We need a three-pole holder for 22 x 58 mm cylindrical fuses, for panel builders who protect machines and feeders at 690 V AC, 50 Hz, 100 A. Electricians will change the fuses by hand, without tools, after the load has been switched off; it never has to break load. All three phases must open together, with no more than 120 N of pull or push. Open, it has to isolate. They also want to see from the front which fuse has blown. No finger may reach live metal, whether the holder is shut, open or empty.

It clips onto a TH35 rail with 1 or 1.5 mm lips and comes off with one screwdriver. A few customers will screw it to a flat panel with M4 screws instead. In cabinets it sits behind a cover plate with the standard 46 mm high window, the plate lying 44 to 46 mm in front of the rail, and fuses get changed with that plate in place. Wires are 4 to 50 mm² rigid or up to 35 mm² flexible, tightened with a PZ2 driver to 3 N m. The fuses give off up to 9.5 W each, and the supply can deliver 100 kA into a fault, which the fuses limit.

Keep it within 120 mm wide, 135 mm high and 80 mm out from the rail when shut, and under 600 g without fuses. We expect to sell 40,000 a year. It's a mid-priced product: cost matters, but not ahead of a contact that stays cool. Processes and suppliers are up to you.

## Design

**Getting a 58 mm fuse through a 46 mm window**

The cover plate decides the layout. The fuse is 58 mm long, and what stands through the plate can be only 45 mm high. A drawer that pulls an upright fuse straight forward would need an opening taller than 58 mm, so it is out. The fuse has to turn first and then leave lengthwise.

A carrier pivoted at the fuse's lower end, with both contacts facing forward, is the obvious hinge. But the middle of the lower cap is only 8.1 mm from that end, so a 50° swing moves it 2 × 8.1 × sin 25° = 6.8 mm. That is less than the cap's radius of 11.1 mm, so part of the cap would still lie inside its contact, without a safe gap.

I put the pivot between the caps instead, 15.5 mm in front of the fuse's axis and 23 mm above its lower end. The upper contact opens forward and the lower one rearward. In 50° the middle of the upper cap moves 26 mm and that of the lower cap 18 mm, so both come out. Shut, the fuse leans 20° forward; open, it lies 20° above horizontal and slides out along its length. An upright fuse would need a 70° swing for the same exit.

Behind its grip, the carrier is 28.6 mm wide and turns in a 3.5 mm bearing on each side, 35.6 mm together. A 36 mm pole holds that and equals two standard 18 mm modules. Three poles make 108 mm.

**Keeping the contact cool**

The path is wire, bar, clip, cap, and the same again below. The bars are copper, 10 x 3 mm, which is 3.3 A/mm². Each clip is a U of 12 x 1.2 mm copper, and its two jaws together carry 3.5 A/mm².

I want 30 to 60 N on each jaw. If copper alone gave 37 N, the bend would see 37 × 16.9 / 2.88 = 217 MPa. That is near the yield of half-hard copper, and warm copper relaxes. So a stainless spring, 0.8 x 10 mm, straddles each clip and gives about 30 N of the 37. With the fuse in, the copper then carries current and little force. These forces are estimates. The jaws are flat because the cap turns as it enters, and their mouths flare at 45° so the cap can push them apart.

The clip is welded to its bar over a 10 x 12 mm lap, ultrasonically, which leaves the jaws hard. Both are silvered.

**Clamping anything from 4 to 50 mm²**

A screw tip that presses straight on the wire cuts flexible strands. Instead the M5 x 18 screw runs in a steel cage and bears on the bar's fixed tail. Turning it draws the cage forward and squeezes the wire against the back of the tail. The cage opens to 10.4 mm and closes to 0.4 mm, while a 4 mm² wire is 2.3 mm thick.

At 3 N m the load is about 3 / (0.2 × 0.005) = 3,000 N. It stays in metal, but it bends the cage's 2 mm floor to roughly 3,000 × 10.4 / 8 / 6.67 = 585 MPa. Soft steel would yield, so the cage must be carbonitrided after tapping; the model still has it in plain zinc-plated DC01. The screw's 9.5 mm head stays captive behind a 7 mm driver hole.

**A housing that closes round its contacts**

One box for all three poles would have to be filled from the front or the back, yet the contacts face opposite ways. I split each pole down its middle instead. Everything is laid into one half, the cover, and the shell closes it. The same two mouldings serve all poles, so each tool makes 120,000 a year. That suits injection moulding along the pole's width, with 1.6 mm walls and 0.5° of draft. Wire entries and the carrier's mouth cross the seam, so they need no side cores.

The housing is flame-retardant glass-filled PBT, which hardly swells in damp. The carrier is glass-filled nylon, because its detent arm has to flex. Two side walls separate neighbouring poles. Beside the terminals and the lower clip the shell's lips lap 7.2 mm into the cover, and spigots sheathe the rivets where they cross the seam.

Five brass rivets close each pole, driven into blind bosses so that no metal shows on the shell's outside. Nylon connectors snap the poles together, and a 3 x 16 mm spring pin joins each pair of neighbouring grips, so the three carriers move as one.

**Rail, panel and lamp**

Fixed hooks take the rail's upper edge. One sprung acetal latch, in the middle pole, takes the lower edge. Its 30° wedge takes up either lip thickness: it reaches 2.4 mm behind a 1 mm lip and 1.6 mm behind a 1.5 mm one. A screwdriver pulls it down 3.5 mm, which clears the rail by 0.7 mm.

Behind each carrier's face is a small board with a red LED and five 330 kΩ resistors in series, connected across the fuse by two bronze leaves. A sound fuse shorts it. A blown one puts up to 690 V / 1.65 MΩ = 0.42 mA through it, and a diode takes the reverse half wave. The resistors give off 0.29 W. Only the bare board and its leaves are in the model so far, not the LED, diode and resistors. A clear polycarbonate window snaps through the board and locks it in place.

**Order of assembly**

1. Weld clip to bar, silver them, fit the backing spring, and thread the screw and cage onto the tail.
2. Print the warning on the carrier's face. Solder the leaves to the board. Slide the board into the carrier from above and snap the window in from the front.
3. Put a test fuse in the carrier and push both contact sets onto its caps.
4. Lower all of this into the cover. In the middle pole, add the latch and its spring.
5. Close the shell and drive five rivets.
6. Join the poles with connectors and link pins, test, then draw out the test fuses.

The screws, link pins and fuses are bought.

**Check against the brief**

- Width 108 mm of 120, height 121.6 mm of 135 over the hoods at the wire entries, depth 70 mm of 80 from the rail: met.
- Mass: about 680 g with fuses, less 3 × 55 g, gives 515 g of the 600 g allowed: met by calculation.
- Cover plate: the nose is 45 mm high and the towers stop at 43 mm, so it fits. The nose lets the window sit 0.5 mm off centre and the bearings let the carrier drop 0.15 mm, 0.65 mm together, so an open carrier only 0.2 mm above the plate's lower edge could rub. I cut it back where it passes that edge. It stands about 0.7 mm above it, which leaves barely 0.05 mm at worst. Moulding tolerance can use that up, so the carrier must be cut back further there. To be tested.
- 22 x 58 fuses, changed by hand without tools, all phases together: met.
- Pull and push up to 120 N: I estimate 70 N to open and 100 N to shut. But if every jaw pressed with 50 N, the top of its spread, shutting would take about 100 × 50 / 37 = 135 N, a miss, so the clips' bends must be held closer. To be tested.
- Isolation at 690 V: I estimate 8.5 mm of air at the lower contact and 13 mm at the upper when fully open. To be tested. At about 25° the jaws have let go but the gap is only 1 to 2 mm, so the carrier must be opened fully. The detents click once as the carrier leaves its shut place and again at the open stop, but a hand can halt between the two, so each carrier's face is printed "ISOLATED ONLY PAST THE SECOND CLICK".
- Finger safety: the driver holes are 7 mm, too small for a 12 mm finger. The wire entries, 12 x 10.3 mm, admit its tapered tip, and the live cage begins 3.5 mm inside: missed wherever the wire doesn't fill the entry. They need deeper throats or shutters. The cradle's tube guards the open, empty jaws. To be tested.
- 100 A and 9.5 W per fuse: the holder sheds about 33 W in all. Temperature rise to be tested.
- 100 kA fault: to be tested.
- Wires, PZ2 driver, 3 N m: the sizes are met, as the 10.3 mm entry takes the 10 mm gauge for 50 mm². The cage as modelled would yield at 3 N m and needs its hardening first; then its strength and the wires' pull-out are to be tested.
- TH35 rail, both lips, one screwdriver: met.
- Flat panel with M4: met. Upper lugs that ended at the rail's face would sit 5 mm off the panel and need spacers, so both mouldings carry them back those 5 mm, level with the lower ones. Their fronts stay 2 mm before the rail's face, where the screw heads clear the rail hooks.
- Blown fuse visible: each pole is to have its own lamp, which lights only while the supply is on and a load is connected. Its brightness at 0.42 mA is to be tested.
- Cost: not costed. Sharing the parts between poles is what I have done for it.

The jaw force is the weakest point. Half a degree of bend error changes it by about 9 N and the cap's tolerance by 4 N, so a bad pair could fall to 24 N, below my own floor. The clips need gauging after forming, to within (37 - 30 - 4) / 9 × 0.5 = 0.17°. The lower jaws also touch only 8.7 mm of the cap's length, and less with a short fuse.

design.py (build123d, millimetres) builds the pieces and their assembly, and ends with product, the parts list, where each made piece names the folder of its shop programs. Its other words: bodies: what moves as one, the first standing still; joins: how the copies of a body hold; joints: a tree, each at 0 in the pose drawn; after: joints that move first; holds_by: the pair that keeps a setting, or hand, or load; flexible: thin and springy; stops: copies that meet at the end of a range; couples: gears, screws, belts and cables; followers: pushed along until they touch; springs: their two ends; order: each copy with the way it comes from, and how far; show: about six seconds of the product at work; stands: false if it is held, hung or bolted down; mounted: what a wall, door or bench holds; comes_out: pulls right out; prop: only held or worked on; limbs: a latch, tab or flap that bends as part of its piece; yearly: how many are made in a year; spec: the ratings, loads, sizes and flows of such a product; tools: tool points with their payload. Part 1 of 2:

FILE: design.py
"""Three-pole DIN-rail holder for 22 x 58 fuses, 100 A 690 V, with blown-fuse lamps."""
from functools import cache
from math import copysign, cos, radians, sin, sqrt, tan

from build123d import *


VOLTS, AMPS = 690, 100

# Mouldings are drawn from the side, as (y, z); y = 0 is the rail's face, and a depth counts from the pole's seam.
PITCH, HEIGHT, WALL, DRAFT, PLAY = 36, 117, 1.6, 0.5, 0.2
POLES = (-PITCH, 0, PITCH)
HALF = PITCH / 2
ROOM = HALF - WALL

# Housing
FRONT, NOSE, BROW, FOOT = -43, -55, -65, 5
BOTTOM, SHOULDER, RAIL_Z = 19.3, 96.5, 73
NOSE_LOW, NOSE_TOP = RAIL_Z - 22.5, RAIL_Z + 22.5  # DIN 43880 nose, 45 high
RAIL_LOW, RAIL_TOP = RAIL_Z - 17.7, RAIL_Z + 17.7  # IEC 60715 TH35 rail, recess 35.4
LIP_SLOT, LIP_GRIP = 1.6, 2.3  # room for lips of 1 and 1.5, and how far the hook reaches behind them
FOOT_LOW, HOOK_TOP, CHEEK_BEND, BROW_LOW = 26.5, 98.5, 76.5, 88.5
CHEEK_R, EDGE_R, CORNER_R = 16, 2, 0.5
CASE = [(0, SHOULDER), (FRONT + 1, SHOULDER), (FRONT, NOSE_TOP), (BROW, NOSE_TOP, EDGE_R), (BROW, BROW_LOW),
        (NOSE, CHEEK_BEND, CHEEK_R), (NOSE, NOSE_LOW), (FRONT, NOSE_LOW), (FRONT, BOTTOM)]
CASE_HEEL = {1: [(-13, BOTTOM), (0, 24.5)], -1: [(0, BOTTOM)]}  # 1: the shell, -1: the cover
FOOT_TOP = [(0, RAIL_LOW), (FOOT - 1.5, RAIL_LOW), (FOOT, RAIL_LOW - 1.5)]
FOOT_HEEL = {1: [(FOOT, FOOT_LOW), CASE_HEEL[1][1]], -1: [(FOOT, 47), (0, 40)]}
HOOK = [(-2, SHOULDER - 1), (0, RAIL_TOP), (LIP_SLOT, RAIL_TOP), (LIP_SLOT + 0.4, RAIL_TOP - LIP_GRIP),
        (FOOT, RAIL_TOP - LIP_GRIP, 0.8), (FOOT, HOOK_TOP), (-2, HOOK_TOP)]
TOWER_HALF, LOWER_SHIFT, SCREW_IN, DRIVER_D, TONGUE = 9, -4, 8.5, 7, 11
TOWERS = ((HEIGHT, 1, 0, SHOULDER - 3), (0, -1, LOWER_SHIFT, FOOT_LOW + 1))  # end, way out, x, root
ENTRY, ENTRY_HALF = (-15.3, -5), 6  # for wire of 4 to 50 mm2: IEC 60947-1 gauge B9, 10 across
HOOD_H, HOOD_HALF = 2.3, 6.5
HOOD = [(-26.5, -0.5), (-25, HOOD_H, 2.5), (-21, HOOD_H), (-21.5, -0.5)]
NUB_Y, NUB_R, NUB_HALF = -22.5, 1, 8
VENT_W, VENT_DEEP = 1.4, 2
NOSE_VENTS, NOSE_VENT_FROM = (-60, -56, -52), 5
GROOVES, GROOVE_FROM, GROOVE_DEEP = (-39, -35.5, -32), 2, 1
GUSSETS, GUSSET_R, RIB = {1: (-28, -18.5, -9), -1: (-35.5,)}, 5, 1.2
LUG_T, LUG_TOP, LUG_BRACE, LUG_SLOT, LUG_SLOT_FROM = 2, 107, 9, 4.5, 11
LUG_PAD = HOOK_TOP + 0.3 + LUG_SLOT + WALL  # top of the part that reaches back to a flat panel
FORK_Z, FORK_H, FORK_TIP = 4.7, 8, 13
SLOTS = ((-36.5, 93.5, 0), (-36.5, 22.4, 0), (-3.5, 54, 90))  # for the pole connectors: y, z, turn
SLOT, SLOT_RECESS, RECESS_DEEP, SLOT_DEEP = (5, 2), (8, 2.8), 0.8, 6.5
DIMPLE, DIMPLE_D = (-5.2, 30.7), 5
SILL, SILL_H, SILL_REACH, LINTEL = 49, 4, 13.5, 89.3  # edges of the carrier's mouth
PRY_Z, PRY_NOTCH = 47.7, (0.9, 3, 2.5)
SEAM_LIP, SEAM_LAP, SEAM_PLAY, FRONT_LIP = 1.2, 7.2, 0.1, (27.6, 42)  # the shell laps the cover beside live metal, for 10 of creepage

# Rivets, driven from the cover's side into blind bosses
RIVET_D, RIVET_HEAD, HEAD_BORE_R, BOSS_R = 2.3, (4.2, 1), 2.25, 3.2
RIVET_L, SHORT_RIVET_L, RIVET_GRIP, RIVET_BITE = 22, 14, 6.5, 0.02
KNURL_D = 2.4  # over the teeth of the tip, which is drawn plain
SPIGOT_R, SPIGOT_L = 2.25, 9.5
BODY_RIVETS, TOP_RIVET, FORK_RIVET = ((-38.7, 27.6), (-12.5, 23.4), (-11.5, 93)), (-39, 99), (1.7, FORK_Z)
SHORT_RIVETS = (TOP_RIVET, FORK_RIVET)
RIVETS = {at: SHORT_RIVET_L if at in SHORT_RIVETS else RIVET_L for at in BODY_RIVETS + SHORT_RIVETS}
RIVET_SEATS = {**{at: 15.5 for at in BODY_RIVETS}, TOP_RIVET: 8.4, FORK_RIVET: 10}  # depth of each head

# Carrier: drawn about its pivot, u across and w along the fuse, which leans forward
PIVOT, STUB_R, STUB_HOLE = (-37, 46.5), 4, (3.5, 17.2)
TILT, SWING = 20, 50
CARRIER_HALF, FACE, KNEE, GRIP, GRIP_LOW = 14.3, -53.5, 66, -70, 81
GRIP_OUTLINE = [(GRIP, NOSE_TOP, 0.5), (GRIP, 91), (GRIP + 1, 90.6), (GRIP + 1, 86.2), (GRIP, 85.8), (GRIP, GRIP_LOW, 0.5),
                (-63, GRIP_LOW), (-63.3, 85.5), (BROW - 0.15, BROW_LOW), (BROW - 0.15, 90.5), (-68, NOSE_TOP)]
FACE_OUTLINE = [(FACE, NOSE_LOW + PLAY), (-30, NOSE_LOW + PLAY), (-30, 95), (-64.5, 95), (-64.5, 82.5), (FACE, KNEE)]
LINK_AT, LINK_D, LINK_L, LINK_WALL = (-66.5, 83.8), 3, 16, 0.3
FUSE_D, FUSE_L, CAP_L = 22.2, 58, 16.2  # IEC 60269-2 size 22 x 58
FUSE_U, FUSE_LOW = 15.5, -23
FUSE_R = FUSE_D / 2
WINDOW, WINDOW_HALF = (24.7, 30.2), 9.2
LENS_FRONT, LENS_T = ((-9, 24.8), (-10, 27.4), (-10.4, 30.1)), 1.7

# Inside of the carrier
CRADLE_R, RING_R, FLAT_HALF, STRAP_HALF, SADDLE_HALF = 13, 25, 10.3, 8, 7
HEEL, TUBE_TOP, STRAP_TOP = -18, 27, 33
JAW_WAYS = (6, 6.6)  # half widths of the windows that bare the lower and the upper cap
WEB, BACK, BOX_LOW, SHIELD_R = 1.7, (0.6, 3), 10.3, 48  # under BOX_LOW it swings clear of a cover plate 44 to 46 from the rail
POCKET_FRONT, POCKET_FLOOR, POCKET_TOP = -5.2, 11.2, 58
CORINGS = ([(-11.7, 11.6), (-6.7, 11.6), (-6.7, 21), (-8.2, 21)], [(-9.1, 32), (-6.9, 32), (-6.9, 45.7), (-10, 45), (-11.3, 41)])
CHANNEL_FLOOR, CHANNEL_LOW, CHANNEL_HALF = 2.6, -11, 1.8  # for the lamp contacts
COLLAR, COLLAR_U, COLLAR_FROM = (-11.5, -8.5), 28, 10.7  # stops the open carrier
ARM_T, ARM_ROOT, ARM_HALF = 1.2, 3.5, 9  # detent arm
BUMP_AT, BUMP_R, PEG_AT, PEG_R, PEG_TURN, PEG_FROM = 33.5, 1.2, 36, 2, 3.3, 6.5  # its bump and the two pegs, from the pivot
END_PLAY, RAMP_ANGLE, GUIDE_Z, GUIDE_FROM = 1, 40, 91.1, -44  # guide over the fuse
LEG_T, LEG_H, LEG_BARB, BARB, BARB_PLAY = 1.1, 3, 0.45, 0.6, 0.15

# Lamp board and its contacts
BOARD, BOARD_T, BOARD_U, BOARD_GUIDE = (24.4, 27), 1, -1.6, 1.2
PADS, PAD_HOLE, BOARD_SLOT = (13.4, 35), 1.5, (5.2, 2)
LEG_AT = (WINDOW_HALF - PLAY - LEG_T, WINDOW[0] + 0.1)
LEAF_T, LEAF_W, LEAF_R, LEAF_PIN, LEAF_CRANK, LEAF_LEAN = 0.3, 3, 0.6, (1.3, 2), 25, 4
LEAF_REACH, LEAF_SET, LONG_LEAF_REACH, LONG_LEAF_SET = 14, 4, 22.5, 6

# Clips, backing springs and terminal bars
TAIL_T, TAIL_W, TAIL_R, TAIL_IN = 3, 10, 3, 3.5  # 3.3 A/mm2
TAIL_Y = ENTRY[0] - TAIL_T  # flush with the entry, so that a stiff wire lies flat on the tail
CLIP_T, CLIP_W, CLIP_R = 1.2, 12, 1.2  # 3.5 A/mm2 in the two jaws
REACH = CRADLE_R + 0.3 + TAIL_T + CLIP_T  # from the fuse's axis to a clip's back
JAW_PAST, FLARE, FLARE_L = 1.5, 45, 1.3
UPPER_AT, LOWER_AT = 29, -19.3  # along the fuse
UPPER_BENDS, LOWER_BENDS = (99.3, 38), (19, -28)  # z of a bar's first bend, w of its second
JAW_SET, SPRING_SET = 0.4, 6.5  # degrees of preload, for about 37 N a jaw
SPRING_T, SPRING_W, SPRING_R, SPRING_LEAN, SPRING_BITE = 0.8, 10, 3.2, 5, 0.15

# Terminals
CAGE_T, CAGE_R, CAGE_W, CAGE_L, HEM_W = 2, 1, 10.4, 10, 8
CAGE_ROOF, CAGE_FLOOR, LAP = TAIL_Y - 0.3, ENTRY[1] + 0.1, CAGE_T + 0.05
SCREW_D, SCREW_L, SCREW_HEAD, SCREW_PITCH, RECESS = 5, 18, (9.5, 3.7), 0.8, (4.7, 2.6)  # ISO 4757 recess Z2
CAGE_TRAVEL = CAGE_FLOOR - ENTRY[0] - CAGE_R + sqrt(CAGE_R**2 - (CAGE_R - (CAGE_W - TAIL_W) / 2) ** 2)
CAGE_BACK, END_WALL = CAGE_FLOOR + CAGE_T, TAIL_IN - PLAY

# One rail latch, in the middle pole
LATCH_T, LATCH_X, LATCH_LOW, LATCH_GRIP, LATCH_TRAVEL = 3.2, (-7.3, ROOM - PLAY), 29, 3.2, 3.5
LATCH_HEAD, LATCH_TAIL, LATCH_EYE = 52.5, (3.5, 12, 13), (5.2, 10.2, 14.8, 16.8)
COIL_SEAT, COIL_D, COIL_WIRE, COIL_L, COIL_X = (32, 34), 3.2, 0.5, 16, -5.6
WEDGE = [(PLAY, 54.7), (LIP_SLOT, 57.1)]  # 30 degrees: presses either lip on the floor, and the rail into the hook
CHANNEL = LATCH_T + 2 * PLAY

STANDING, SIDE = Pos(0, 0, HOOD_H), Plane.YZ.location
LEANING = Pos(*PIVOT) * Rot(0, 0, TILT)
BUMP = Vector(BUMP_AT, 0).rotate(Axis.Z, -TILT)


def leaning(u, w, swing=0):
    """A point of the carrier as (y, z)."""
    at = (LEANING * Rot(0, 0, swing) * Pos(u, w)).position
    return at.X, at.Y


def outline(points, mode=Mode.ADD):
    """Adds a polygon to the sketch; a third number rounds that corner."""
    with BuildSketch() as shape:
        Polygon(*[p[:2] for p in points], align=None)
        for *corner, radius in (p for p in points if len(p) == 3):
            fillet(shape.vertices().sort_by_distance(corner)[0], radius)
    return add(shape.sketch, mode=mode)


def bar(x0, x1, y0, y1, mode=Mode.ADD):
    return outline([(x0, y0), (x1, y0), (x1, y1), (x0, y1)], mode)


def drafted(sketch, start, end, lean=DRAFT, plane=Plane.XY, mode=Mode.ADD):
    """Extrudes the sketch from start, where it has its size, to end; it narrows on the way, or widens if lean is negative."""
    way = Vector(0, 0, end - start)
    prisms = [Solid.extrude(face, way) for face in sketch.faces()]
    prisms = [p.draft([f for f in p.faces() if abs(f.normal_at().Z) < 0.5], Plane((0, 0, 0), z_dir=way), lean) for p in prisms]
    return add([plane.offset(start) * p for p in prisms], mode=mode)


def strip(thickness, start, heading, steps):
    """Section of a bent strip. Each step is a flat and the bend after it: length, degrees to the left, inside radius."""
    with BuildSketch() as section:
        with BuildLine():
            ends = []
            for off in (-thickness / 2, thickness / 2):
                way = Vector(1, 0).rotate(Axis.Z, heading)
                first = at = Vector(start) + way.rotate(Axis.Z, 90) * off
                for flat, angle, radius in steps:
                    at = Line(at, at + way * flat) @ 1
                    if angle:
                        arc = JernArc(at, way, radius + thickness / 2 - off * copysign(1, angle), angle)
                        at, way = arc @ 1, arc % 1
                ends.append((first, at))
            for pair in zip(*ends):
                Line(*pair)
        make_face()
    return section.sketch


@cache
def half_outside(side):
    """A housing half before it is hollowed: the shell (1) or the cover (-1)."""
    with BuildPart() as half:
        with BuildSketch(mode=Mode.PRIVATE) as body:
            outline(CASE + CASE_HEEL[side])
            outline(FOOT_TOP + FOOT_HEEL[side])
            outline(HOOK)
            bar(-LUG_T, 0, SHOULDER, LUG_TOP)
            bar(-1, FOOT, SHOULDER, LUG_PAD)
            bar(-LUG_BRACE, 0, LUG_TOP - WALL, LUG_TOP)
        drafted(body, 0, HALF)
        # Upper forked lug: its brace and slot
        with BuildSketch(Plane.XZ.offset(-LUG_TOP)):
            outline([(-LUG_BRACE, TOWER_HALF), (PLAY - LUG_T, HALF + 0.5), (-LUG_BRACE, HALF + 0.5)])
        extrude(amount=WALL, mode=Mode.SUBTRACT)
        fork_slot(HOOK_TOP + 0.3 + LUG_SLOT / 2, LUG_SLOT_FROM)
        if side > 0:
            with BuildSketch(mode=Mode.PRIVATE) as fork:
                bar(-1, FOOT, FORK_Z - FORK_H / 2, FORK_Z + FORK_H / 2)
            drafted(fork, 0, FORK_TIP)
            fork_slot(FORK_Z, TOWER_HALF + LOWER_SHIFT + 0.5)
            with BuildSketch(mode=Mode.PRIVATE) as notch, Locations((FRONT, PRY_Z)):
                Rectangle(2 * PRY_NOTCH[0], PRY_NOTCH[1])
            drafted(notch, HALF, HALF - PRY_NOTCH[2], mode=Mode.SUBTRACT)
        else:
            with BuildSketch(mode=Mode.PRIVATE) as latch_box:
                outline([(-1, RAIL_LOW), *FOOT_TOP[1:], *FOOT_HEEL[1], (-1, FOOT_LOW)])
            drafted(latch_box, 0, WALL - LATCH_X[0])
        for end, way, x, root in TOWERS:
            middle = side * x
            flank, base = middle + TOWER_HALF, SHOULDER if way > 0 else BOTTOM
            if side > 0 or way > 0:
                for y in GUSSETS[way]:
                    add(Pos(y, base - way * PLAY, flank) * Rot(0, 0, 90 - 90 * way) * gusset())
            with BuildSketch(mode=Mode.PRIVATE) as tower:
                outline([(FRONT, root), (FRONT, end, EDGE_R), (0, end), (0, root)])
                if way < 0:
                    with Locations(FORK_RIVET):
                        Circle(FOOT - FORK_RIVET[0])
            drafted(tower, 0, flank)
            with BuildSketch(mode=Mode.PRIVATE) as hood:
                outline([(y, end + way * up, *radius) for y, up, *radius in HOOD])
            drafted(hood, 0, middle + HOOD_HALF)
            with BuildSketch(mode=Mode.PRIVATE) as nub, Locations((NUB_Y, end)):
                Circle(NUB_R)
            drafted(nub, 0, middle + NUB_HALF)
            with BuildSketch(mode=Mode.PRIVATE) as grooves, Locations([(y, end) for y in GROOVES]):
                Rectangle(VENT_W, 2 * GROOVE_DEEP)
            drafted(grooves, flank, max(middle + GROOVE_FROM, RIB), mode=Mode.SUBTRACT)
        with BuildSketch(mode=Mode.PRIVATE) as boss:
            y, z = TOP_RIVET
            with Locations((y, z - BOSS_R)):
                SlotCenterToCenter(2 * BOSS_R, 2 * BOSS_R, rotation=90)
        drafted(boss, 0, HALF - 0.5 if side > 0 else TOWER_HALF + 0.5)
        with BuildSketch(mode=Mode.PRIVATE) as vents, Locations([(y, NOSE_TOP) for y in NOSE_VENTS]):
            Rectangle(VENT_W, 2 * VENT_DEEP)
        drafted(vents, HALF, NOSE_VENT_FROM, mode=Mode.SUBTRACT)
        for size, deep in ((SLOT, SLOT_DEEP), (SLOT_RECESS, RECESS_DEEP)):
            with BuildSketch(mode=Mode.PRIVATE) as slots, Locations([Location((y, z), turn) for y, z, turn in SLOTS]):
                Rectangle(*size)
            drafted(slots, HALF - deep, HALF, -DRAFT, mode=Mode.SUBTRACT)
        if side < 0:
            for at, seat in {**RIVET_SEATS, DIMPLE: HALF - 0.5}.items():
                with BuildSketch(mode=Mode.PRIVATE) as bore, Locations(at):
                    Circle(DIMPLE_D / 2 if at == DIMPLE else HEAD_BORE_R)
                drafted(bore, seat, HALF, -DRAFT, mode=Mode.SUBTRACT)
    return half.part


def fork_slot(z, depth):
    """Cuts the open slot of a lug, for an M4 screw."""
    with BuildSketch(Plane.YZ) as slot:
        r = LUG_SLOT / 2
        outline([(z - r - 0.1, HALF), (z - r, depth, r - 0.1), (z + r, depth, r - 0.1), (z + r + 0.1, HALF)])
    extrude(slot.sketch, FOOT, both=True, mode=Mode.SUBTRACT)


@cache
def gusset():
    with BuildPart() as rib:
        with BuildSketch(mode=Mode.PRIVATE) as root:
            bar(-RIB / 2, RIB / 2, -1, GUSSET_R - 0.5)
        drafted(root, -1, GUSSET_R - 0.5)
        with Locations((0, GUSSET_R + 0.3, GUSSET_R + 0.3)):
            Cylinder(GUSSET_R, 2 * RIB, rotation=(0, 90, 0), mode=Mode.SUBTRACT)
    return rib.part


def half_rooms(side):
    """The fuse chamber and the two terminal pockets of a half, less their ribs"""
    head_top = TAIL_Y - SCREW_L - SCREW_HEAD[1]
    with BuildPart() as rooms:
        with BuildSketch(mode=Mode.PRIVATE) as chamber:
            outline(CASE + CASE_HEEL[side])
            offset(amount=-WALL - CORNER_R, kind=Kind.INTERSECTION)
            offset(amount=CORNER_R)
        drafted(chamber, 0, ROOM)
        for end, way, x, root in TOWERS:
            middle, axis = side * x, end - way * SCREW_IN
            guide, keeper = axis - way * (CAGE_L / 2 + PLAY), way * (DRIVER_D / 2 + 0.1)
            with BuildSketch(mode=Mode.PRIVATE) as pocket:
                bar(FRONT + WALL, CAGE_BACK, root, end - way * END_WALL)
                bar(TAIL_Y - SCREW_L + 3, 0, guide, guide - way * WALL, Mode.SUBTRACT)  # guides the cage
                for z in ((axis + keeper, end), (axis - keeper, axis - keeper - way * RIB)):  # keep the screw's head
                    bar(FRONT, head_top, *z, Mode.SUBTRACT)
            drafted(pocket, 0, middle + TOWER_HALF - WALL)
            with BuildSketch(mode=Mode.PRIVATE) as tail_slot:
                bar(TAIL_Y - 0.15, ENTRY[0] + 0.15, root, axis)
            drafted(tail_slot, 0, middle + TAIL_W / 2 + PLAY)
            with BuildSketch(mode=Mode.PRIVATE) as hem_way:
                bar(TAIL_Y - SCREW_L, TAIL_Y, axis, guide - way * 2 * WALL)
            drafted(hem_way, 0, middle + HEM_W / 2 + 2 * PLAY)
        # Ribs and bosses stand on the side wall
        with BuildSketch(mode=Mode.PRIVATE) as ribs:
            with Locations(*BODY_RIVETS, TOP_RIVET):
                Circle(SPIGOT_R + SEAM_PLAY + RIB)
            with Locations(LEANING):
                back, front, low = FUSE_U + REACH + SPRING_T + PLAY, FUSE_U - REACH - SPRING_T - PLAY, UPPER_AT - CLIP_W / 2 - PLAY
                bar(back - 3, back + 17, low - WALL, low)  # shelf of the upper clip
                bar(back, back + 17, UPPER_AT - WALL, UPPER_AT)  # backs its spring
                bar(front - RIB, front, LOWER_AT - 8, LOWER_AT)  # backs the lower spring, and screens it from the connector's slot
                bar(front - 4, front, LOWER_AT - 1, LOWER_AT + 4)
            # The guide keeps the fuse down against the jaws' drag, and its end holds the upper bar back
            ramp = Vector(1, 0).rotate(Axis.Z, TILT - RAMP_ANGLE)
            rim = Vector(leaning(FUSE_U + FUSE_R - 1, FUSE_LOW + FUSE_L + END_PLAY - 1)) + ramp.rotate(Axis.Z, 90)
            knee, tip, face = rim.X + (GUIDE_Z - rim.Y) * ramp.X / ramp.Y, rim + ramp * 0.7, FUSE_U + CRADLE_R + 0.1
            outline([(GUIDE_FROM - 4, NOSE_TOP), (GUIDE_FROM, GUIDE_Z), (knee, GUIDE_Z), (tip.X, tip.Y),
                     *[leaning(face, UPPER_AT + CLIP_W / 2 + up) for up in (0.3, 2.3)],
                     (knee + 1, GUIDE_Z + 1.3), (GUIDE_FROM + 1, GUIDE_Z + 1.3), (GUIDE_FROM + 1, NOSE_TOP)])
            bar(rim.X - WALL, rim.X, rim.Y + 1, SHOULDER)
            y, z = BODY_RIVETS[1]
            bar(y - 12, y, z - 1.4, z)  # holds the lower bar down
            if side > 0:
                bar(FRONT, FRONT + WALL + SEAM_PLAY + SEAM_LIP, *FRONT_LIP)
        drafted(ribs, 0, ROOM, -DRAFT, mode=Mode.SUBTRACT)
        with BuildSketch(mode=Mode.PRIVATE) as stop:
            low, high = (leaning(COLLAR_U + 0.03, w, SWING) for w in COLLAR)
            outline([(0, low[1]), low, high, (high[0], high[1] + WALL), (0, high[1] + WALL)])
        drafted(stop, COLLAR_FROM, ROOM, -DRAFT, mode=Mode.SUBTRACT)
        with BuildSketch(mode=Mode.PRIVATE) as pegs, Locations([leaning(PEG_AT, 0, turn - TILT) for turn in (PEG_TURN, SWING - PEG_TURN)]):
            Circle(PEG_R)
        drafted(pegs, PEG_FROM, ROOM, -DRAFT, mode=Mode.SUBTRACT)
        with BuildSketch(mode=Mode.PRIVATE) as sleeves:
            with Locations([Location((y, z), turn) for y, z, turn in SLOTS]):
                Rectangle(SLOT[0] + 2 * RIB, SLOT[1] + 2 * RIB)
            outline([(FRONT, BOTTOM), leaning(front - RIB / 2, LOWER_AT - 8), leaning(front - RIB / 2, LOWER_AT), (FRONT, BODY_RIVETS[0][1])])
        drafted(sleeves, HALF - SLOT_DEEP, ROOM, -DRAFT, mode=Mode.SUBTRACT)
        with BuildSketch(mode=Mode.PRIVATE) as hub, Locations(PIVOT):
            Circle(STUB_R + WALL)
        drafted(hub, CARRIER_HALF + PLAY, ROOM, -DRAFT, mode=Mode.SUBTRACT)
    return rooms.part


def housing_half(side):
    with BuildPart() as half:
        add(half_outside(side))
        add(half_rooms(side), mode=Mode.SUBTRACT)
        with BuildSketch(mode=Mode.PRIVATE) as mouth:
            outline([(PIVOT[0], SILL), (BROW - 1, SILL), (BROW - 1, LINTEL), (NOSE, LINTEL)])
        drafted(mouth, 0, CARRIER_HALF + PLAY, mode=Mode.SUBTRACT)
        with BuildSketch(mode=Mode.PRIVATE) as bearing, Locations(PIVOT):
            Circle(STUB_R + 0.15)
        drafted(bearing, CARRIER_HALF, HALF, mode=Mode.SUBTRACT)
        # The seam steps aside to the middle of the lower driver hole, and along the sill
        for z, high, reach in ((SCREW_IN, TONGUE, side * LOWER_SHIFT), (SILL - SILL_H / 2, SILL_H, side * SILL_REACH)):
            with BuildSketch(mode=Mode.PRIVATE) as tongue, Locations((FRONT + WALL / 2, z)):
                Rectangle(*[size + 3 * PLAY * (reach > 0) for size in (WALL, high)])
            drafted(tongue, 0, reach, mode=Mode.SUBTRACT if reach > 0 else Mode.ADD)
        with BuildSketch(mode=Mode.PRIVATE) as lips:
            front = FRONT + WALL + SEAM_PLAY
            bar(front, front + SEAM_LIP, *FRONT_LIP)
            for (end, way, *_), base in zip(TOWERS, (SHOULDER, BOTTOM)):
                bar(FRONT + WALL - PLAY, ENTRY[0], end - way * END_WALL, end - way * (END_WALL - SEAM_LIP))
                bar(CAGE_BACK, CAGE_BACK + SEAM_LIP, base - way * WALL, end - way * SEAM_LIP)
            if side < 0:
                offset(amount=SEAM_PLAY, kind=Kind.INTERSECTION)
        drafted(lips, 0, -SEAM_LAP if side > 0 else SEAM_LAP + PLAY, mode=Mode.ADD if side > 0 else Mode.SUBTRACT)
        for end, way, x, _ in TOWERS:
            with BuildSketch(mode=Mode.PRIVATE) as entry:
                bar(*ENTRY, end + way, end - way * SCREW_IN)
            drafted(entry, 0, side * x + ENTRY_HALF, mode=Mode.SUBTRACT)
            with Locations((FRONT, end - way * SCREW_IN, side * x)):
                Cylinder(DRIVER_D / 2, 3 * WALL, rotation=(0, 90, 0), mode=Mode.SUBTRACT)
        with BuildSketch(mode=Mode.PRIVATE) as latch_way:
            bar(0, CHANNEL, BOTTOM, RAIL_LOW + 1)
            bar(0, FOOT + 1, LATCH_HEAD - LATCH_TRAVEL - 0.1, RAIL_LOW + 1)
        drafted(latch_way, 0, abs(LATCH_X[side > 0]) + PLAY, mode=Mode.SUBTRACT)
        if side < 0:
            with BuildSketch(mode=Mode.PRIVATE) as coil_seat:
                bar(-PLAY, CHANNEL + PLAY, *COIL_SEAT)
            drafted(coil_seat, PLAY - LATCH_X[0], -COIL_X - COIL_D / 2)
        with BuildSketch(mode=Mode.PRIVATE) as coring:
            bar(0, FOOT - WALL, RAIL_TOP + RIB, HOOK_TOP - WALL)
            if side < 0:
                bar(0, CHANNEL - RIB, FOOT_HEEL[-1][0][1] - 1, RAIL_LOW - WALL)
        drafted(coring, 0, ROOM, mode=Mode.SUBTRACT)
        with BuildSketch(mode=Mode.PRIVATE) as lug_coring:
            bar(0, FOOT - WALL, HOOK_TOP, LUG_PAD - WALL)
        drafted(lug_coring, 0, LUG_SLOT_FROM - WALL, mode=Mode.SUBTRACT)
        # Spigots locate the halves and sheathe the rivets at the seam, for 10 to 12 of creepage; the knurl passes them freely
        for at, length in RIVETS.items():
            tip, reach = length - RIVET_SEATS[at], min(SPIGOT_L, RIVET_SEATS[at] - WALL)
            with BuildSketch(mode=Mode.PRIVATE) as spigot, Locations(at):
                Circle(SPIGOT_R if side > 0 else SPIGOT_R + SEAM_PLAY)
            with BuildSketch(mode=Mode.PRIVATE) as clearance, Locations(at):
                Circle((KNURL_D + 0.1) / 2)
            if side > 0:
                drafted(spigot, 0, -reach)
                drafted(clearance, 0, -reach, -DRAFT, mode=Mode.SUBTRACT)
                with Locations((*at, tip / 2)):
                    Cylinder((RIVET_D - RIVET_BITE) / 2, tip + 0.6, mode=Mode.SUBTRACT)
            else:
                drafted(spigot, 0, reach + PLAY, mode=Mode.SUBTRACT)
                drafted(clearance, ROOM, reach, -DRAFT, mode=Mode.SUBTRACT)
        if side > 0:
            with BuildSketch(mode=Mode.PRIVATE) as coring, Locations(*BODY_RIVETS, TOP_RIVET):
                Circle((RIVET_D - PLAY) / 2)
            drafted(coring, RIVET_GRIP - 1, ROOM - 1, 2 * DRAFT, mode=Mode.SUBTRACT)
    return half.part


def make_shell():
    return housing_half(1)


def make_cover():
    return mirror(housing_half(-1), Plane.XY)


@cache
def carrier_hollow():
    """The fuse's bore and the lamp pocket, both open at the top."""
    inner = CARRIER_HALF - WALL - PLAY
    with BuildPart() as hollow:
        with BuildSketch(mode=Mode.PRIVATE) as pocket:
            bar(-inner, inner, POCKET_FRONT, BACK[0])
        drafted(pocket, POCKET_FLOOR, POCKET_TOP, -DRAFT, Plane.ZX)
        with BuildSketch(mode=Mode.PRIVATE) as guides:
            bar(inner - BOARD_GUIDE, HALF, POCKET_FRONT - 1, BACK[1])
            bar(0, HALF, BOARD_U - BOARD_T - 0.1, BOARD_U + 0.1, Mode.SUBTRACT)
            mirror(about=Plane.YZ)
        drafted(guides, POCKET_FLOOR, POCKET_FLOOR + BOARD[1], plane=Plane.ZX, mode=Mode.SUBTRACT)
        with BuildSketch(mode=Mode.PRIVATE) as bore, Locations((0, FUSE_U)):
            Circle(FUSE_R + PLAY)
        drafted(bore, FUSE_LOW, POCKET_TOP, -DRAFT, Plane.ZX)
        for floor, low, half in ((CHANNEL_FLOOR, CHANNEL_LOW, CHANNEL_HALF), (BOARD_U, POCKET_FLOOR, CHANNEL_HALF + 0.3)):
            with BuildSketch(mode=Mode.PRIVATE) as channel:
                bar(-half, half, floor, FUSE_U)
            drafted(channel, low, POCKET_TOP, -DRAFT, Plane.ZX)
    return hollow.part


@cache
def window_opening():
    with BuildPart() as opening:
        with BuildSketch(mode=Mode.PRIVATE) as frame:
            bar(*WINDOW, -WINDOW_HALF + 0.1, WINDOW_HALF - 0.1)
        drafted(frame, POCKET_FRONT, -3 * HALF, -DRAFT, Plane.YZ)
    return opening.part


def make_carrier():
    upright, floor, rear, ring_low = LEANING.inverse(), FUSE_LOW - WALL, FUSE_U + CRADLE_R, CHANNEL_LOW - WALL
    with BuildPart() as carrier:
        # Cradle: a tube, flattened where the jaws pass. Open, its wall keeps 8 of air between them and the fuse, and fingers out
        with BuildSketch(mode=Mode.PRIVATE) as ring:
            bar(0, rear, ring_low, RING_R)
            Circle(RING_R, mode=Mode.INTERSECT)
        drafted(ring, 0, CARRIER_HALF)
        with BuildSketch(mode=Mode.PRIVATE) as flats:
            bar(0, rear + 1, HEEL, TUBE_TOP)
            bar(0, FUSE_U + 3, floor, HEEL)
            for half, end in zip(JAW_WAYS, (FUSE_LOW, TUBE_TOP)):
                bar(FUSE_U - half, FUSE_U + half, 0, end, Mode.SUBTRACT)
        drafted(flats, FLAT_HALF, 0, -DRAFT)
        with BuildSketch(mode=Mode.PRIVATE) as strap:
            bar(FUSE_U, rear + 1, TUBE_TOP - 1, STRAP_TOP)
        drafted(strap, 0, STRAP_HALF)
        with Locations((FUSE_U, 0)):
            Cylinder(CRADLE_R, 2 * FUSE_L, rotation=(90, 0, 0), mode=Mode.INTERSECT)
        with BuildSketch(mode=Mode.PRIVATE) as spine:
            bar(WEB, FUSE_U, ring_low, 0)
        drafted(spine, 0, CHANNEL_HALF + WALL)
        with BuildSketch(mode=Mode.PRIVATE) as saddle:
            bar(WEB, FUSE_U, 0, TUBE_TOP)
        drafted(saddle, 0, SADDLE_HALF)
        # Lamp box: it rises to the roof, and shields the cap until the jaws have let go
        with BuildSketch(mode=Mode.PRIVATE) as box:
            bar(-2 * HALF, BACK[1], BOX_LOW, SHIELD_R)
            Circle(SHIELD_R, mode=Mode.INTERSECT)
            with Locations(upright):
                outline(FACE_OUTLINE, Mode.INTERSECT)
            for coring in CORINGS:
                outline(coring, Mode.SUBTRACT)
            bar(WEB, BACK[1], 0, BOX_LOW)
            Circle(STUB_R)
            bar(0, FUSE_U, -WALL / 2, WALL / 2)
            bar(FUSE_U, COLLAR_U, *COLLAR)
        drafted(box, CARRIER_HALF, 0, -DRAFT)
        # Detent arm: its bump snaps past one peg when shut and another when open
        with BuildSketch(mode=Mode.PRIVATE) as arm:
            bar(BUMP.X - ARM_T / 2, BUMP.X + ARM_T / 2, BUMP.Y, ARM_ROOT)
            bar(FUSE_U, BUMP.X + ARM_T / 2, ARM_ROOT, ARM_ROOT + 2)
            fillet(arm.vertices().sort_by_distance((BUMP.X - ARM_T / 2, ARM_ROOT))[0], CORNER_R)
            with Locations(BUMP):
                Circle(BUMP_R)
        drafted(arm, ARM_HALF, 0, -DRAFT)
        with BuildSketch(mode=Mode.PRIVATE) as stub:
            Circle(STUB_R)
        drafted(stub, CARRIER_HALF, HALF - PLAY)
        with BuildSketch(mode=Mode.PRIVATE) as stub_hole:
            Circle(STUB_HOLE[0] / 2)
        drafted(stub_hole, HALF, HALF - STUB_HOLE[1], mode=Mode.SUBTRACT)
        with BuildSketch(mode=Mode.PRIVATE) as grip, Locations(upright):
            outline(GRIP_OUTLINE)
        drafted(grip, HALF - 0.1, 0, -DRAFT)
        with Locations(upright * Pos(*LINK_AT, HALF)):
            Hole(LINK_D / 2, LINK_L / 2 + 0.1)
        with BuildSketch(mode=Mode.PRIVATE) as coring, Locations(upright * Pos(*LINK_AT)):
            Circle(LINK_D / 2 - 0.1)
        drafted(coring, HALF - LINK_L / 2, 0, 2 * DRAFT, mode=Mode.SUBTRACT)
        mirror(about=Plane.XY)
        add([carrier_hollow(), window_opening()], mode=Mode.SUBTRACT)
    return carrier.part


def make_window():
    """A curved pane; its legs snap through the board and so lock it in the carrier."""
    inner, low = LEG_AT
    outer, front, behind = inner + LEG_T, BOARD_U - BOARD_T - 0.05, BOARD_U + BARB_PLAY
    with BuildPart() as window:
        with BuildSketch():
            with BuildLine():
                ThreePointArc(*LENS_FRONT)
                (u0, w0), _, (u1, w1) = LENS_FRONT
                Polyline((u0, w0), (u0 + LENS_T, w0), (u1 + LENS_T, w1), (u1, w1))
            make_face()
        extrude(amount=outer, dir=(0, 0, 1))
        draft(window.faces().sort_by(Axis.Z)[-1], Plane.ZX.offset(low), DRAFT)
        with BuildSketch(mode=Mode.PRIVATE) as leg:
            outline([(outer, u0), (outer, behind + WALL), (inner + PLAY, behind + WALL), (inner - LEG_BARB, behind + 0.3), (inner - LEG_BARB, behind),
                     (inner, behind), (inner, front), (inner - 1, front), (inner - 1, front - 1), (inner, front - 2), (inner, u0)])
        drafted(leg, low, low + LEG_H, plane=Plane.ZX)
        mirror(about=Plane.XY)
    return window.part


BOARD_SLOTS = [(side * (LEG_AT[0] + BOARD_SLOT[1] / 2 - 0.1), LEG_AT[1] + LEG_H / 2) for side in (1, -1)]


def make_lamp_board():
    with BuildPart() as board:
        with BuildSketch():
            bar(-BOARD[0] / 2, BOARD[0] / 2, POCKET_FLOOR, POCKET_FLOOR + BOARD[1])
            with Locations(BOARD_SLOTS):
                SlotOverall(*BOARD_SLOT, rotation=90, mode=Mode.SUBTRACT)
            with Locations([(0, w) for w in PADS]):
                Circle(PAD_HOLE / 2, mode=Mode.SUBTRACT)
        extrude(amount=BOARD_T)
    return board.part


def slant(rise, lean, first, second):
    """A leg that leans by lean between two bends of these middle radii: its length, and how far it steps aside."""
    length = (rise - (first + second) * sin(radians(lean))) / cos(radians(lean))
    return length, length * sin(radians(lean))


def leaf_steps(reach):
    """Pin, cranked post, arm and tip of a lamp contact, whose crest lies reach from its pad."""
    middle, crank, lean, neck = LEAF_R + LEAF_T / 2, radians(LEAF_CRANK), radians(LEAF_LEAN), 0.8
    out, along = FUSE_U - FUSE_R - BOARD_U - LEAF_T / 2 - neck - middle, reach - middle
    post, arm = (out * cos(lean) - along * sin(lean)) / cos(crank + lean), (along * cos(crank) - out * sin(crank)) / cos(crank + lean)
    return [(LEAF_PIN[1] + neck, LEAF_CRANK, LEAF_R), (post, 90 - LEAF_CRANK - LEAF_LEAN, LEAF_R), (arm, 45, LEAF_R), (1.5, 0, 0)]


def make_lamp_contact(reach=LEAF_REACH):
    with BuildPart() as contact:
        extrude(strip(LEAF_T, (-LEAF_PIN[1], 0), 0, leaf_steps(reach)), LEAF_W / 2, both=True)
        with BuildSketch(Plane.XZ):
            for side in (1, -1):
                bar(-LEAF_PIN[1], 0, side * LEAF_PIN[0] / 2, side * LEAF_W)
        extrude(amount=LEAF_T, both=True, mode=Mode.SUBTRACT)
    return contact.part


def make_long_lamp_contact():
    return make_lamp_contact(LONG_LEAF_REACH)


def clip_steps():
    return [(FUSE_R - CLIP_R, 90, CLIP_R), (REACH + JAW_PAST - CLIP_T - CLIP_R, -FLARE, CLIP_R), (FLARE_L, 0, 0)]


def spring_steps():
    middle = SPRING_R + SPRING_T / 2
    leg, aside = slant(REACH - SPRING_R, SPRING_LEAN, middle, middle)
    back = FUSE_R + CLIP_T - SPRING_BITE + SPRING_R + SPRING_T + aside - 2 * middle * cos(radians(SPRING_LEAN))
    return [(back, 90 + SPRING_LEAN, SPRING_R), (leg, -SPRING_LEAN - 20, SPRING_R), (1, 0, 0)]


def make_clip():
    """Long thin jaws, flat as the cap turns between them; with the fuse out they stand 1 closer."""
    with BuildPart() as clip:
        extrude(strip(CLIP_T, (0, CLIP_T / 2), 0, clip_steps()), CLIP_W / 2, both=True)
        mirror(about=Plane.YZ)
    return clip.part


def make_backing_spring():
    with BuildPart() as spring:
        extrude(strip(SPRING_T, (0, -SPRING_T / 2), 0, spring_steps()), SPRING_W / 2, both=True)
        mirror(about=Plane.YZ)
    return spring.part


def bar_steps(way):
    """Tip and steps of the upper (1) or lower (-1) terminal bar, from its cage to the inside of its clip's back."""
    tip, (z, w), clip = (HEIGHT - TAIL_IN, UPPER_BENDS, UPPER_AT) if way > 0 else (TAIL_IN, LOWER_BENDS, LOWER_AT)
    y, u = TAIL_Y + TAIL_T / 2, FUSE_U + way * (REACH - CLIP_T - TAIL_T / 2)
    run = Vector(leaning(u, w)) - Vector(y, z)
    first = -way * run.get_angle(Vector(0, -way))
    cuts = [(TAIL_R + TAIL_T / 2) * tan(radians(abs(turn) / 2)) for turn in (first, TILT - first)]
    return (y, tip), [(abs(tip - z) - cuts[0], first, TAIL_R), (run.length - sum(cuts), TILT - first, TAIL_R), (abs(w - clip) + CLIP_W / 2 - cuts[1], 0, 0)]


def terminal_bar(way):
    tip, steps = bar_steps(way)
    with BuildPart() as part:
        extrude(strip(TAIL_T, tip, -90 * way, steps), TAIL_W / 2, both=True)
    return part.part


def make_upper_bar():
    return terminal_bar(1)


def make_lower_bar():
    return terminal_bar(-1)


def cage_steps():
    """The wrap of the cage, and the tab on its outer lap that is hemmed in under the inner one."""
    across, deep, bend = CAGE_W - 2 * CAGE_R, CAGE_FLOOR - CAGE_ROOF + LAP - 2 * CAGE_R, (-90, CAGE_R)
    wrap = [(across, *bend), (deep, *bend), (across, *bend), (deep + LAP, *bend), (across + CAGE_R, 0, 0)]
    return wrap, [(CAGE_L / 2, 180, LAP - CAGE_T / 2), (CAGE_L - 1, 0, 0)]


def make_cage():
    """A folded box, locked by its hem and tapped through three laps, 1.2 diameters deep."""
    wrap, hem = cage_steps()
    middle = CAGE_ROOF - LAP - CAGE_T / 2
    with BuildPart() as cage:
        extrude(strip(CAGE_T, (CAGE_W / 2 - CAGE_R, middle), 180, wrap), CAGE_L / 2, both=True)
        extrude(Plane.YZ * strip(CAGE_T, (middle - LAP, 0), -90, hem), HEM_W / 2, both=True)
        with Locations((0, middle)):
            Cylinder(SCREW_D / 2, 3 * LAP, rotation=(90, 0, 0), mode=Mode.SUBTRACT)
    return cage.part


def make_terminal_screw():
    r, high = SCREW_HEAD[0] / 2, SCREW_HEAD[1]
    with BuildPart() as screw:
        with BuildSketch(Plane.XZ):
            outline([(0, -SCREW_L), (SCREW_D / 2 - 0.6, -SCREW_L), (SCREW_D / 2, 0.6 - SCREW_L), (SCREW_D / 2, 0), (r, 0), (r, high, 2), (0, high)])
        revolve(axis=Axis.Z)
        with BuildSketch(Plane.XZ, Plane.YZ):
            outline([(-RECESS[0] / 2, high), (-0.7, high - RECESS[1]), (0.7, high - RECESS[1]), (RECESS[0] / 2, high)])
        extrude(amount=0.5, both=True, mode=Mode.SUBTRACT)
    return screw.part


def rivet_profile(length):
    r, (head, high) = RIVET_D / 2, RIVET_HEAD
    return [(0, -length), (r - 0.3, -length), (r, 0.8 - length), (r, 0), (head / 2, 0), (head / 2, high - 0.3),
            (head / 2 - 0.3, high), (r - 0.1, high), (r - 0.5, 0.3), (0, 0.3)]


def make_rivet(length=RIVET_L):
    with BuildPart() as rivet:
        with BuildSketch(Plane.XZ):
            outline(rivet_profile(length))
        revolve(axis=Axis.Z)
    return rivet.part


def make_short_rivet():
    return make_rivet(SHORT_RIVET_L)


def make_rail_latch():
    """Drawn as it stands in the pole."""
    (left, right), (tail_left, tail_right, tail_end) = LATCH_X, LATCH_TAIL
    tip, coil_top, notch = RAIL_LOW + LATCH_GRIP, COIL_SEAT[1] + COIL_L, COIL_X + COIL_D / 2 + 2 * PLAY
    with BuildPart() as latch:
        with BuildSketch(mode=Mode.PRIVATE) as plate:
            outline([(left, tip), (left, coil_top), (notch, coil_top), (notch, COIL_SEAT[0]), (left, COIL_SEAT[0]), (left, LATCH_LOW),
                     (tail_left, LATCH_LOW, 1), (tail_left, tail_end, 1), (tail_right, tail_end, 1), (tail_right, LATCH_LOW, 1),
                     (right, LATCH_LOW), (right, tip)])
            bar(*LATCH_EYE, Mode.SUBTRACT)
        drafted(plate, -PLAY, -FOOT, plane=Plane.XZ)
        with BuildSketch(Plane.YZ):  # the nose, with its lead-in
            outline([(PLAY, 0), *WEDGE, (LIP_SLOT, tip + 0.6), (FOOT - PLAY, RAIL_LOW),
                     (FOOT - PLAY, LATCH_HEAD), (PLAY + LATCH_T, LATCH_HEAD), (PLAY + LATCH_T, 0)])
        extrude(amount=HALF, both=True, mode=Mode.INTERSECT)
        with BuildSketch(mode=Mode.PRIVATE) as coring:
            bar(notch + 2, right - 2, LATCH_LOW + 2, coil_top - 6)
        drafted(coring, -PLAY, -WALL, plane=Plane.XZ, mode=Mode.SUBTRACT)
    return latch.part


def make_latch_spring():
    with BuildPart() as spring:
        with BuildSketch():
            Circle(COIL_D / 2)
            Circle(COIL_D / 2 - COIL_WIRE, mode=Mode.SUBTRACT)
        extrude(amount=COIL_L)
    return spring.part


def make_pole_connector():
    """A web between two poles, with two barbed prongs into each."""
    edge, web, catch = SLOT[0] / 2 - 0.05, RECESS_DEEP - 0.1, SLOT_DEEP + BARB_PLAY
    with BuildPart() as connector:
        with BuildSketch():
            bar(0, web, 0, SLOT_RECESS[0] / 2 - PLAY)
            outline([(0, edge - 0.9), (catch + 1.8, edge - 0.9), (catch + 1.8, edge - PLAY), (catch + 0.3, edge + BARB),
                     (catch, edge + BARB), (catch, edge), (0, edge)])
            mirror(about=Plane.YZ)
            mirror(about=Plane.XZ)
        extrude(amount=(SLOT[1] - PLAY) / 2, both=True)
    return connector.part


def make_link_pin():
    with BuildPart() as pin:
        Cylinder(LINK_D / 2, LINK_L)
        chamfer(pin.edges().filter_by(GeomType.CIRCLE), LINK_WALL / 2)
        Cylinder(LINK_D / 2 - LINK_WALL, LINK_L, mode=Mode.SUBTRACT)
        with Locations((LINK_D / 2, 0)):
            Box(LINK_D, 0.4, LINK_L, mode=Mode.SUBTRACT)
    return pin.part


def make_fuse():
    with BuildPart() as fuse:
        Cylinder(FUSE_R - 0.4, FUSE_L - 2)
        with Locations([(0, 0, side * (FUSE_L - CAP_L) / 2) for side in (1, -1)]):
            Cylinder(FUSE_R, CAP_L)
        rims = fuse.edges().filter_by(GeomType.CIRCLE).sort_by(Axis.Z)
        fillet([rims[0], rims[-1]], 1)
    return fuse.part

if __name__ == "__main__":
    shell, cover, carrier, window, board, contact = make_shell(), make_cover(), make_carrier(), make_window(), make_lamp_board(), make_lamp_contact()
    clip, spring, upper_bar, lower_bar, cage, screw = make_clip(), make_backing_spring(), make_upper_bar(), make_lower_bar(), make_cage(), make_terminal_screw()
    rivet, short_rivet, latch, coil = make_rivet(), make_short_rivet(), make_rail_latch(), make_latch_spring()
    long_contact, connector, pin, fuse = make_long_lamp_contact(), make_pole_connector(), make_link_pin(), make_fuse()
    poles = [STANDING * Pos(x, 0, 0) * SIDE for x in POLES]
    seams = [STANDING * Pos(x + HALF, 0, 0) * SIDE for x in POLES[:-1]]
    cradles = [pole * LEANING for pole in poles]
    uppers = [at * Plane((FUSE_U + REACH, UPPER_AT, 0), (0, 0, -1), (0, 1, 0)).location for at in cradles]
    lowers = [at * Plane((FUSE_U - REACH, LOWER_AT, 0), (0, 0, -1), (0, -1, 0)).location for at in cradles]
    terminals = [STANDING * Pos(x + shift, 0, end - way * SCREW_IN) * Rot(0, 90 - 90 * way, 0) for end, way, shift, _ in TOWERS for x in POLES]
    heads = {at: Pos(*at, -seat) * Rot(180, 0, 0) for at, seat in RIVET_SEATS.items()}
    assembly = Compound(children=[
        *[at * shell for at in poles],  # Shell
        *[at * cover for at in poles],  # Cover
        *[at * carrier for at in cradles],  # Carrier
        *[at * window for at in cradles],  # Window
        *[at * Pos(BOARD_U, 0) * Rot(0, -90, 0) * board for at in cradles],  # Lamp board
        *[at * Pos(BOARD_U, PADS[1]) * Rot(180, 0, 0) * contact for at in cradles],  # Lamp contact
        *[at * Pos(BOARD_U, PADS[0]) * Rot(180, 0, 0) * long_contact for at in cradles],  # Long lamp contact
        *[at * clip for at in uppers],  # Upper clip
        *[at * clip for at in lowers],  # Lower clip
        *[at * Pos(0, 0, (SPRING_W - CLIP_W) / 2) * spring for at in uppers + lowers],  # Backing spring
        *[at * upper_bar for at in poles],  # Upper bar
        *[at * Pos(0, 0, LOWER_SHIFT) * lower_bar for at in poles],  # Lower bar
        *[at * cage for at in terminals],  # Cage
        *[at * Pos(0, TAIL_Y - SCREW_L) * Rot(90, 0, 0) * screw for at in terminals],  # Terminal screw
        *[pole * heads[at] * rivet for pole in poles for at in BODY_RIVETS],  # Rivet
        *[pole * heads[at] * short_rivet for pole in poles for at in SHORT_RIVETS],  # Short rivet
        STANDING * latch,  # Rail latch-1
        STANDING * Pos(COIL_X, CHANNEL / 2, COIL_SEAT[1]) * coil,  # Latch spring-1
        *[at * Location((y, z), turn) * Plane.ZX.location * connector for at in seams for y, z, turn in SLOTS],  # Pole connector
        *[at * Pos(*LINK_AT) * pin for at in seams],  # Link pin
        *[at * Pos(FUSE_U, FUSE_LOW + FUSE_L / 2) * Rot(-90, 0, 0) * fuse for at in cradles],  # Fuse
    ])


def point(x, y, z):
    return [x, y, z + HOOD_H]


def put(copies, way=None, travel=40):
    return {"put": copies, "from": way, "travel": travel} if way else {"put": copies}


def pole_steps(n):
    """A pole is built up in its cover, closed with the shell and riveted."""
    sets = [{"group": f"contact {k}", "steps": [
        {"group": f"terminal {k}", "steps": [put([f"Cage-{k}"]), put([f"Terminal screw-{k}"], [0, -1, 0])]},
        put([f"{end} bar-{n}"]), *[put([copy], [way * v for v in ACROSS]) for copy in (f"{end} clip-{n}", f"Backing spring-{k}")],
        put([f"@terminal {k}"], [0, 0, way])]} for k, end, way in ends_of(n)]
    return [
        *sets,
        {"group": f"lamp {n}", "steps": [put([f"Lamp board-{n}"]), put([f"{leaf}-{n}" for leaf in LEAVES], ACROSS)]},
        {"group": f"carrier {n}", "steps": [put([f"Carrier-{n}"]), put([f"@lamp {n}"], ALONG, 65), put([f"Window-{n}"], FORWARD),
                                            put([f"Fuse-{n}"], ALONG, 80), put([f"@contact {n}"], ACROSS), put([f"@contact {n + 3}"], FORWARD)]},
        put([f"Cover-{n}"]),
        put([f"@carrier {n}"], RIGHT),  # the jaws hold on to the fuse of the final test, which is drawn out before packing
        *[put([copy], RIGHT) for copy in ("Latch spring-1", "Rail latch-1") if n == 2],
        put([f"Shell-{n}"], RIGHT),
        put(rivets_of(n), [-1, 0, 0])]


def ends_of(n):
    return (n, "Upper", 1), (n + 3, "Lower", -1)


def rivets_of(n):
    return [*(f"Rivet-{3 * n - k}" for k in range(3)), *(f"Short rivet-{2 * n - k}" for k in range(2))]


GREY = "#d9dad6 plastic"
RIGHT = [1, 0, 0]
ACROSS, ALONG, FORWARD = ([0, cos(radians(TILT + turn)), sin(radians(TILT + turn))] for turn in (0, 90, 180))
LEAVES = ("Lamp contact", "Long lamp contact")
EACH = dict(enumerate(POLES, 1))
SCREWS = dict(enumerate([point(x + shift, TAIL_Y, end - way * SCREW_IN) for end, way, shift, _ in TOWERS for x in POLES], 1))
product = {
    "name": "Three-pole fuse holder 22 x 58",
    "yearly": 40000,
    "pieces": {
        "Shell": {"folder": "shell", "material": "PBT-GF30 V0", "finish": GREY},
        "Cover": {"folder": "cover", "material": "PBT-GF30 V0", "finish": GREY},
        "Carrier": {"folder": "carrier", "material": "PA6-GF30 V0", "finish": GREY},  # its face is printed: isolated only past the second click
        "Window": {"folder": "window", "material": "PC V0", "finish": "clear"},
        "Lamp board": {"folder": "lamp_board", "material": "FR4"},
        "Lamp contact": {"folder": "lamp_contact", "material": "phosphor bronze", "finish": "tin", "flexible": True},
        "Long lamp contact": {"folder": "long_lamp_contact", "material": "phosphor bronze", "finish": "tin", "flexible": True},
        "Upper clip": {"folder": "clip", "material": "copper ETP", "finish": "silver"},  # half hard and greased; the steel spring keeps the grip
        "Lower clip": {"folder": "clip", "material": "copper ETP", "finish": "silver"},
        "Backing spring": {"folder": "backing_spring", "material": "stainless spring steel 301", "finish": "stainless steel", "flexible": True},
        "Upper bar": {"folder": "upper_bar", "material": "copper ETP", "finish": "silver"},
        "Lower bar": {"folder": "lower_bar", "material": "copper ETP", "finish": "silver"},
        "Cage": {"folder": "cage", "material": "steel DC01", "finish": "zinc steel"},
        "Terminal screw": {"bought": "ISO7045 M5x18"},  # class 8.8, for a PZ2 driver
        "Rivet": {"folder": "rivet", "material": "brass C260", "finish": "brass"},
        "Short rivet": {"folder": "short_rivet", "material": "brass C260", "finish": "brass"},
        "Rail latch": {"folder": "rail_latch", "material": "acetal (POM)", "finish": GREY},
        "Latch spring": {"folder": "latch_spring", "material": "spring steel", "finish": "steel"},
        "Pole connector": {"folder": "pole_connector", "material": "PA6 V0", "finish": GREY},
        "Link pin": {"bought": "slotted spring pin ISO 13337 3 x 16, light duty, 3.5 kN", "material": "spring steel", "finish": "oiled spring steel", "grams": 0.3, "flexible": True},
        "Fuse": {"bought": "cylindrical fuse 22x58 gG 100 A", "material": "steatite", "finish": "white ceramic", "grams": 55, "prop": True},  # its caps are plated copper
    },
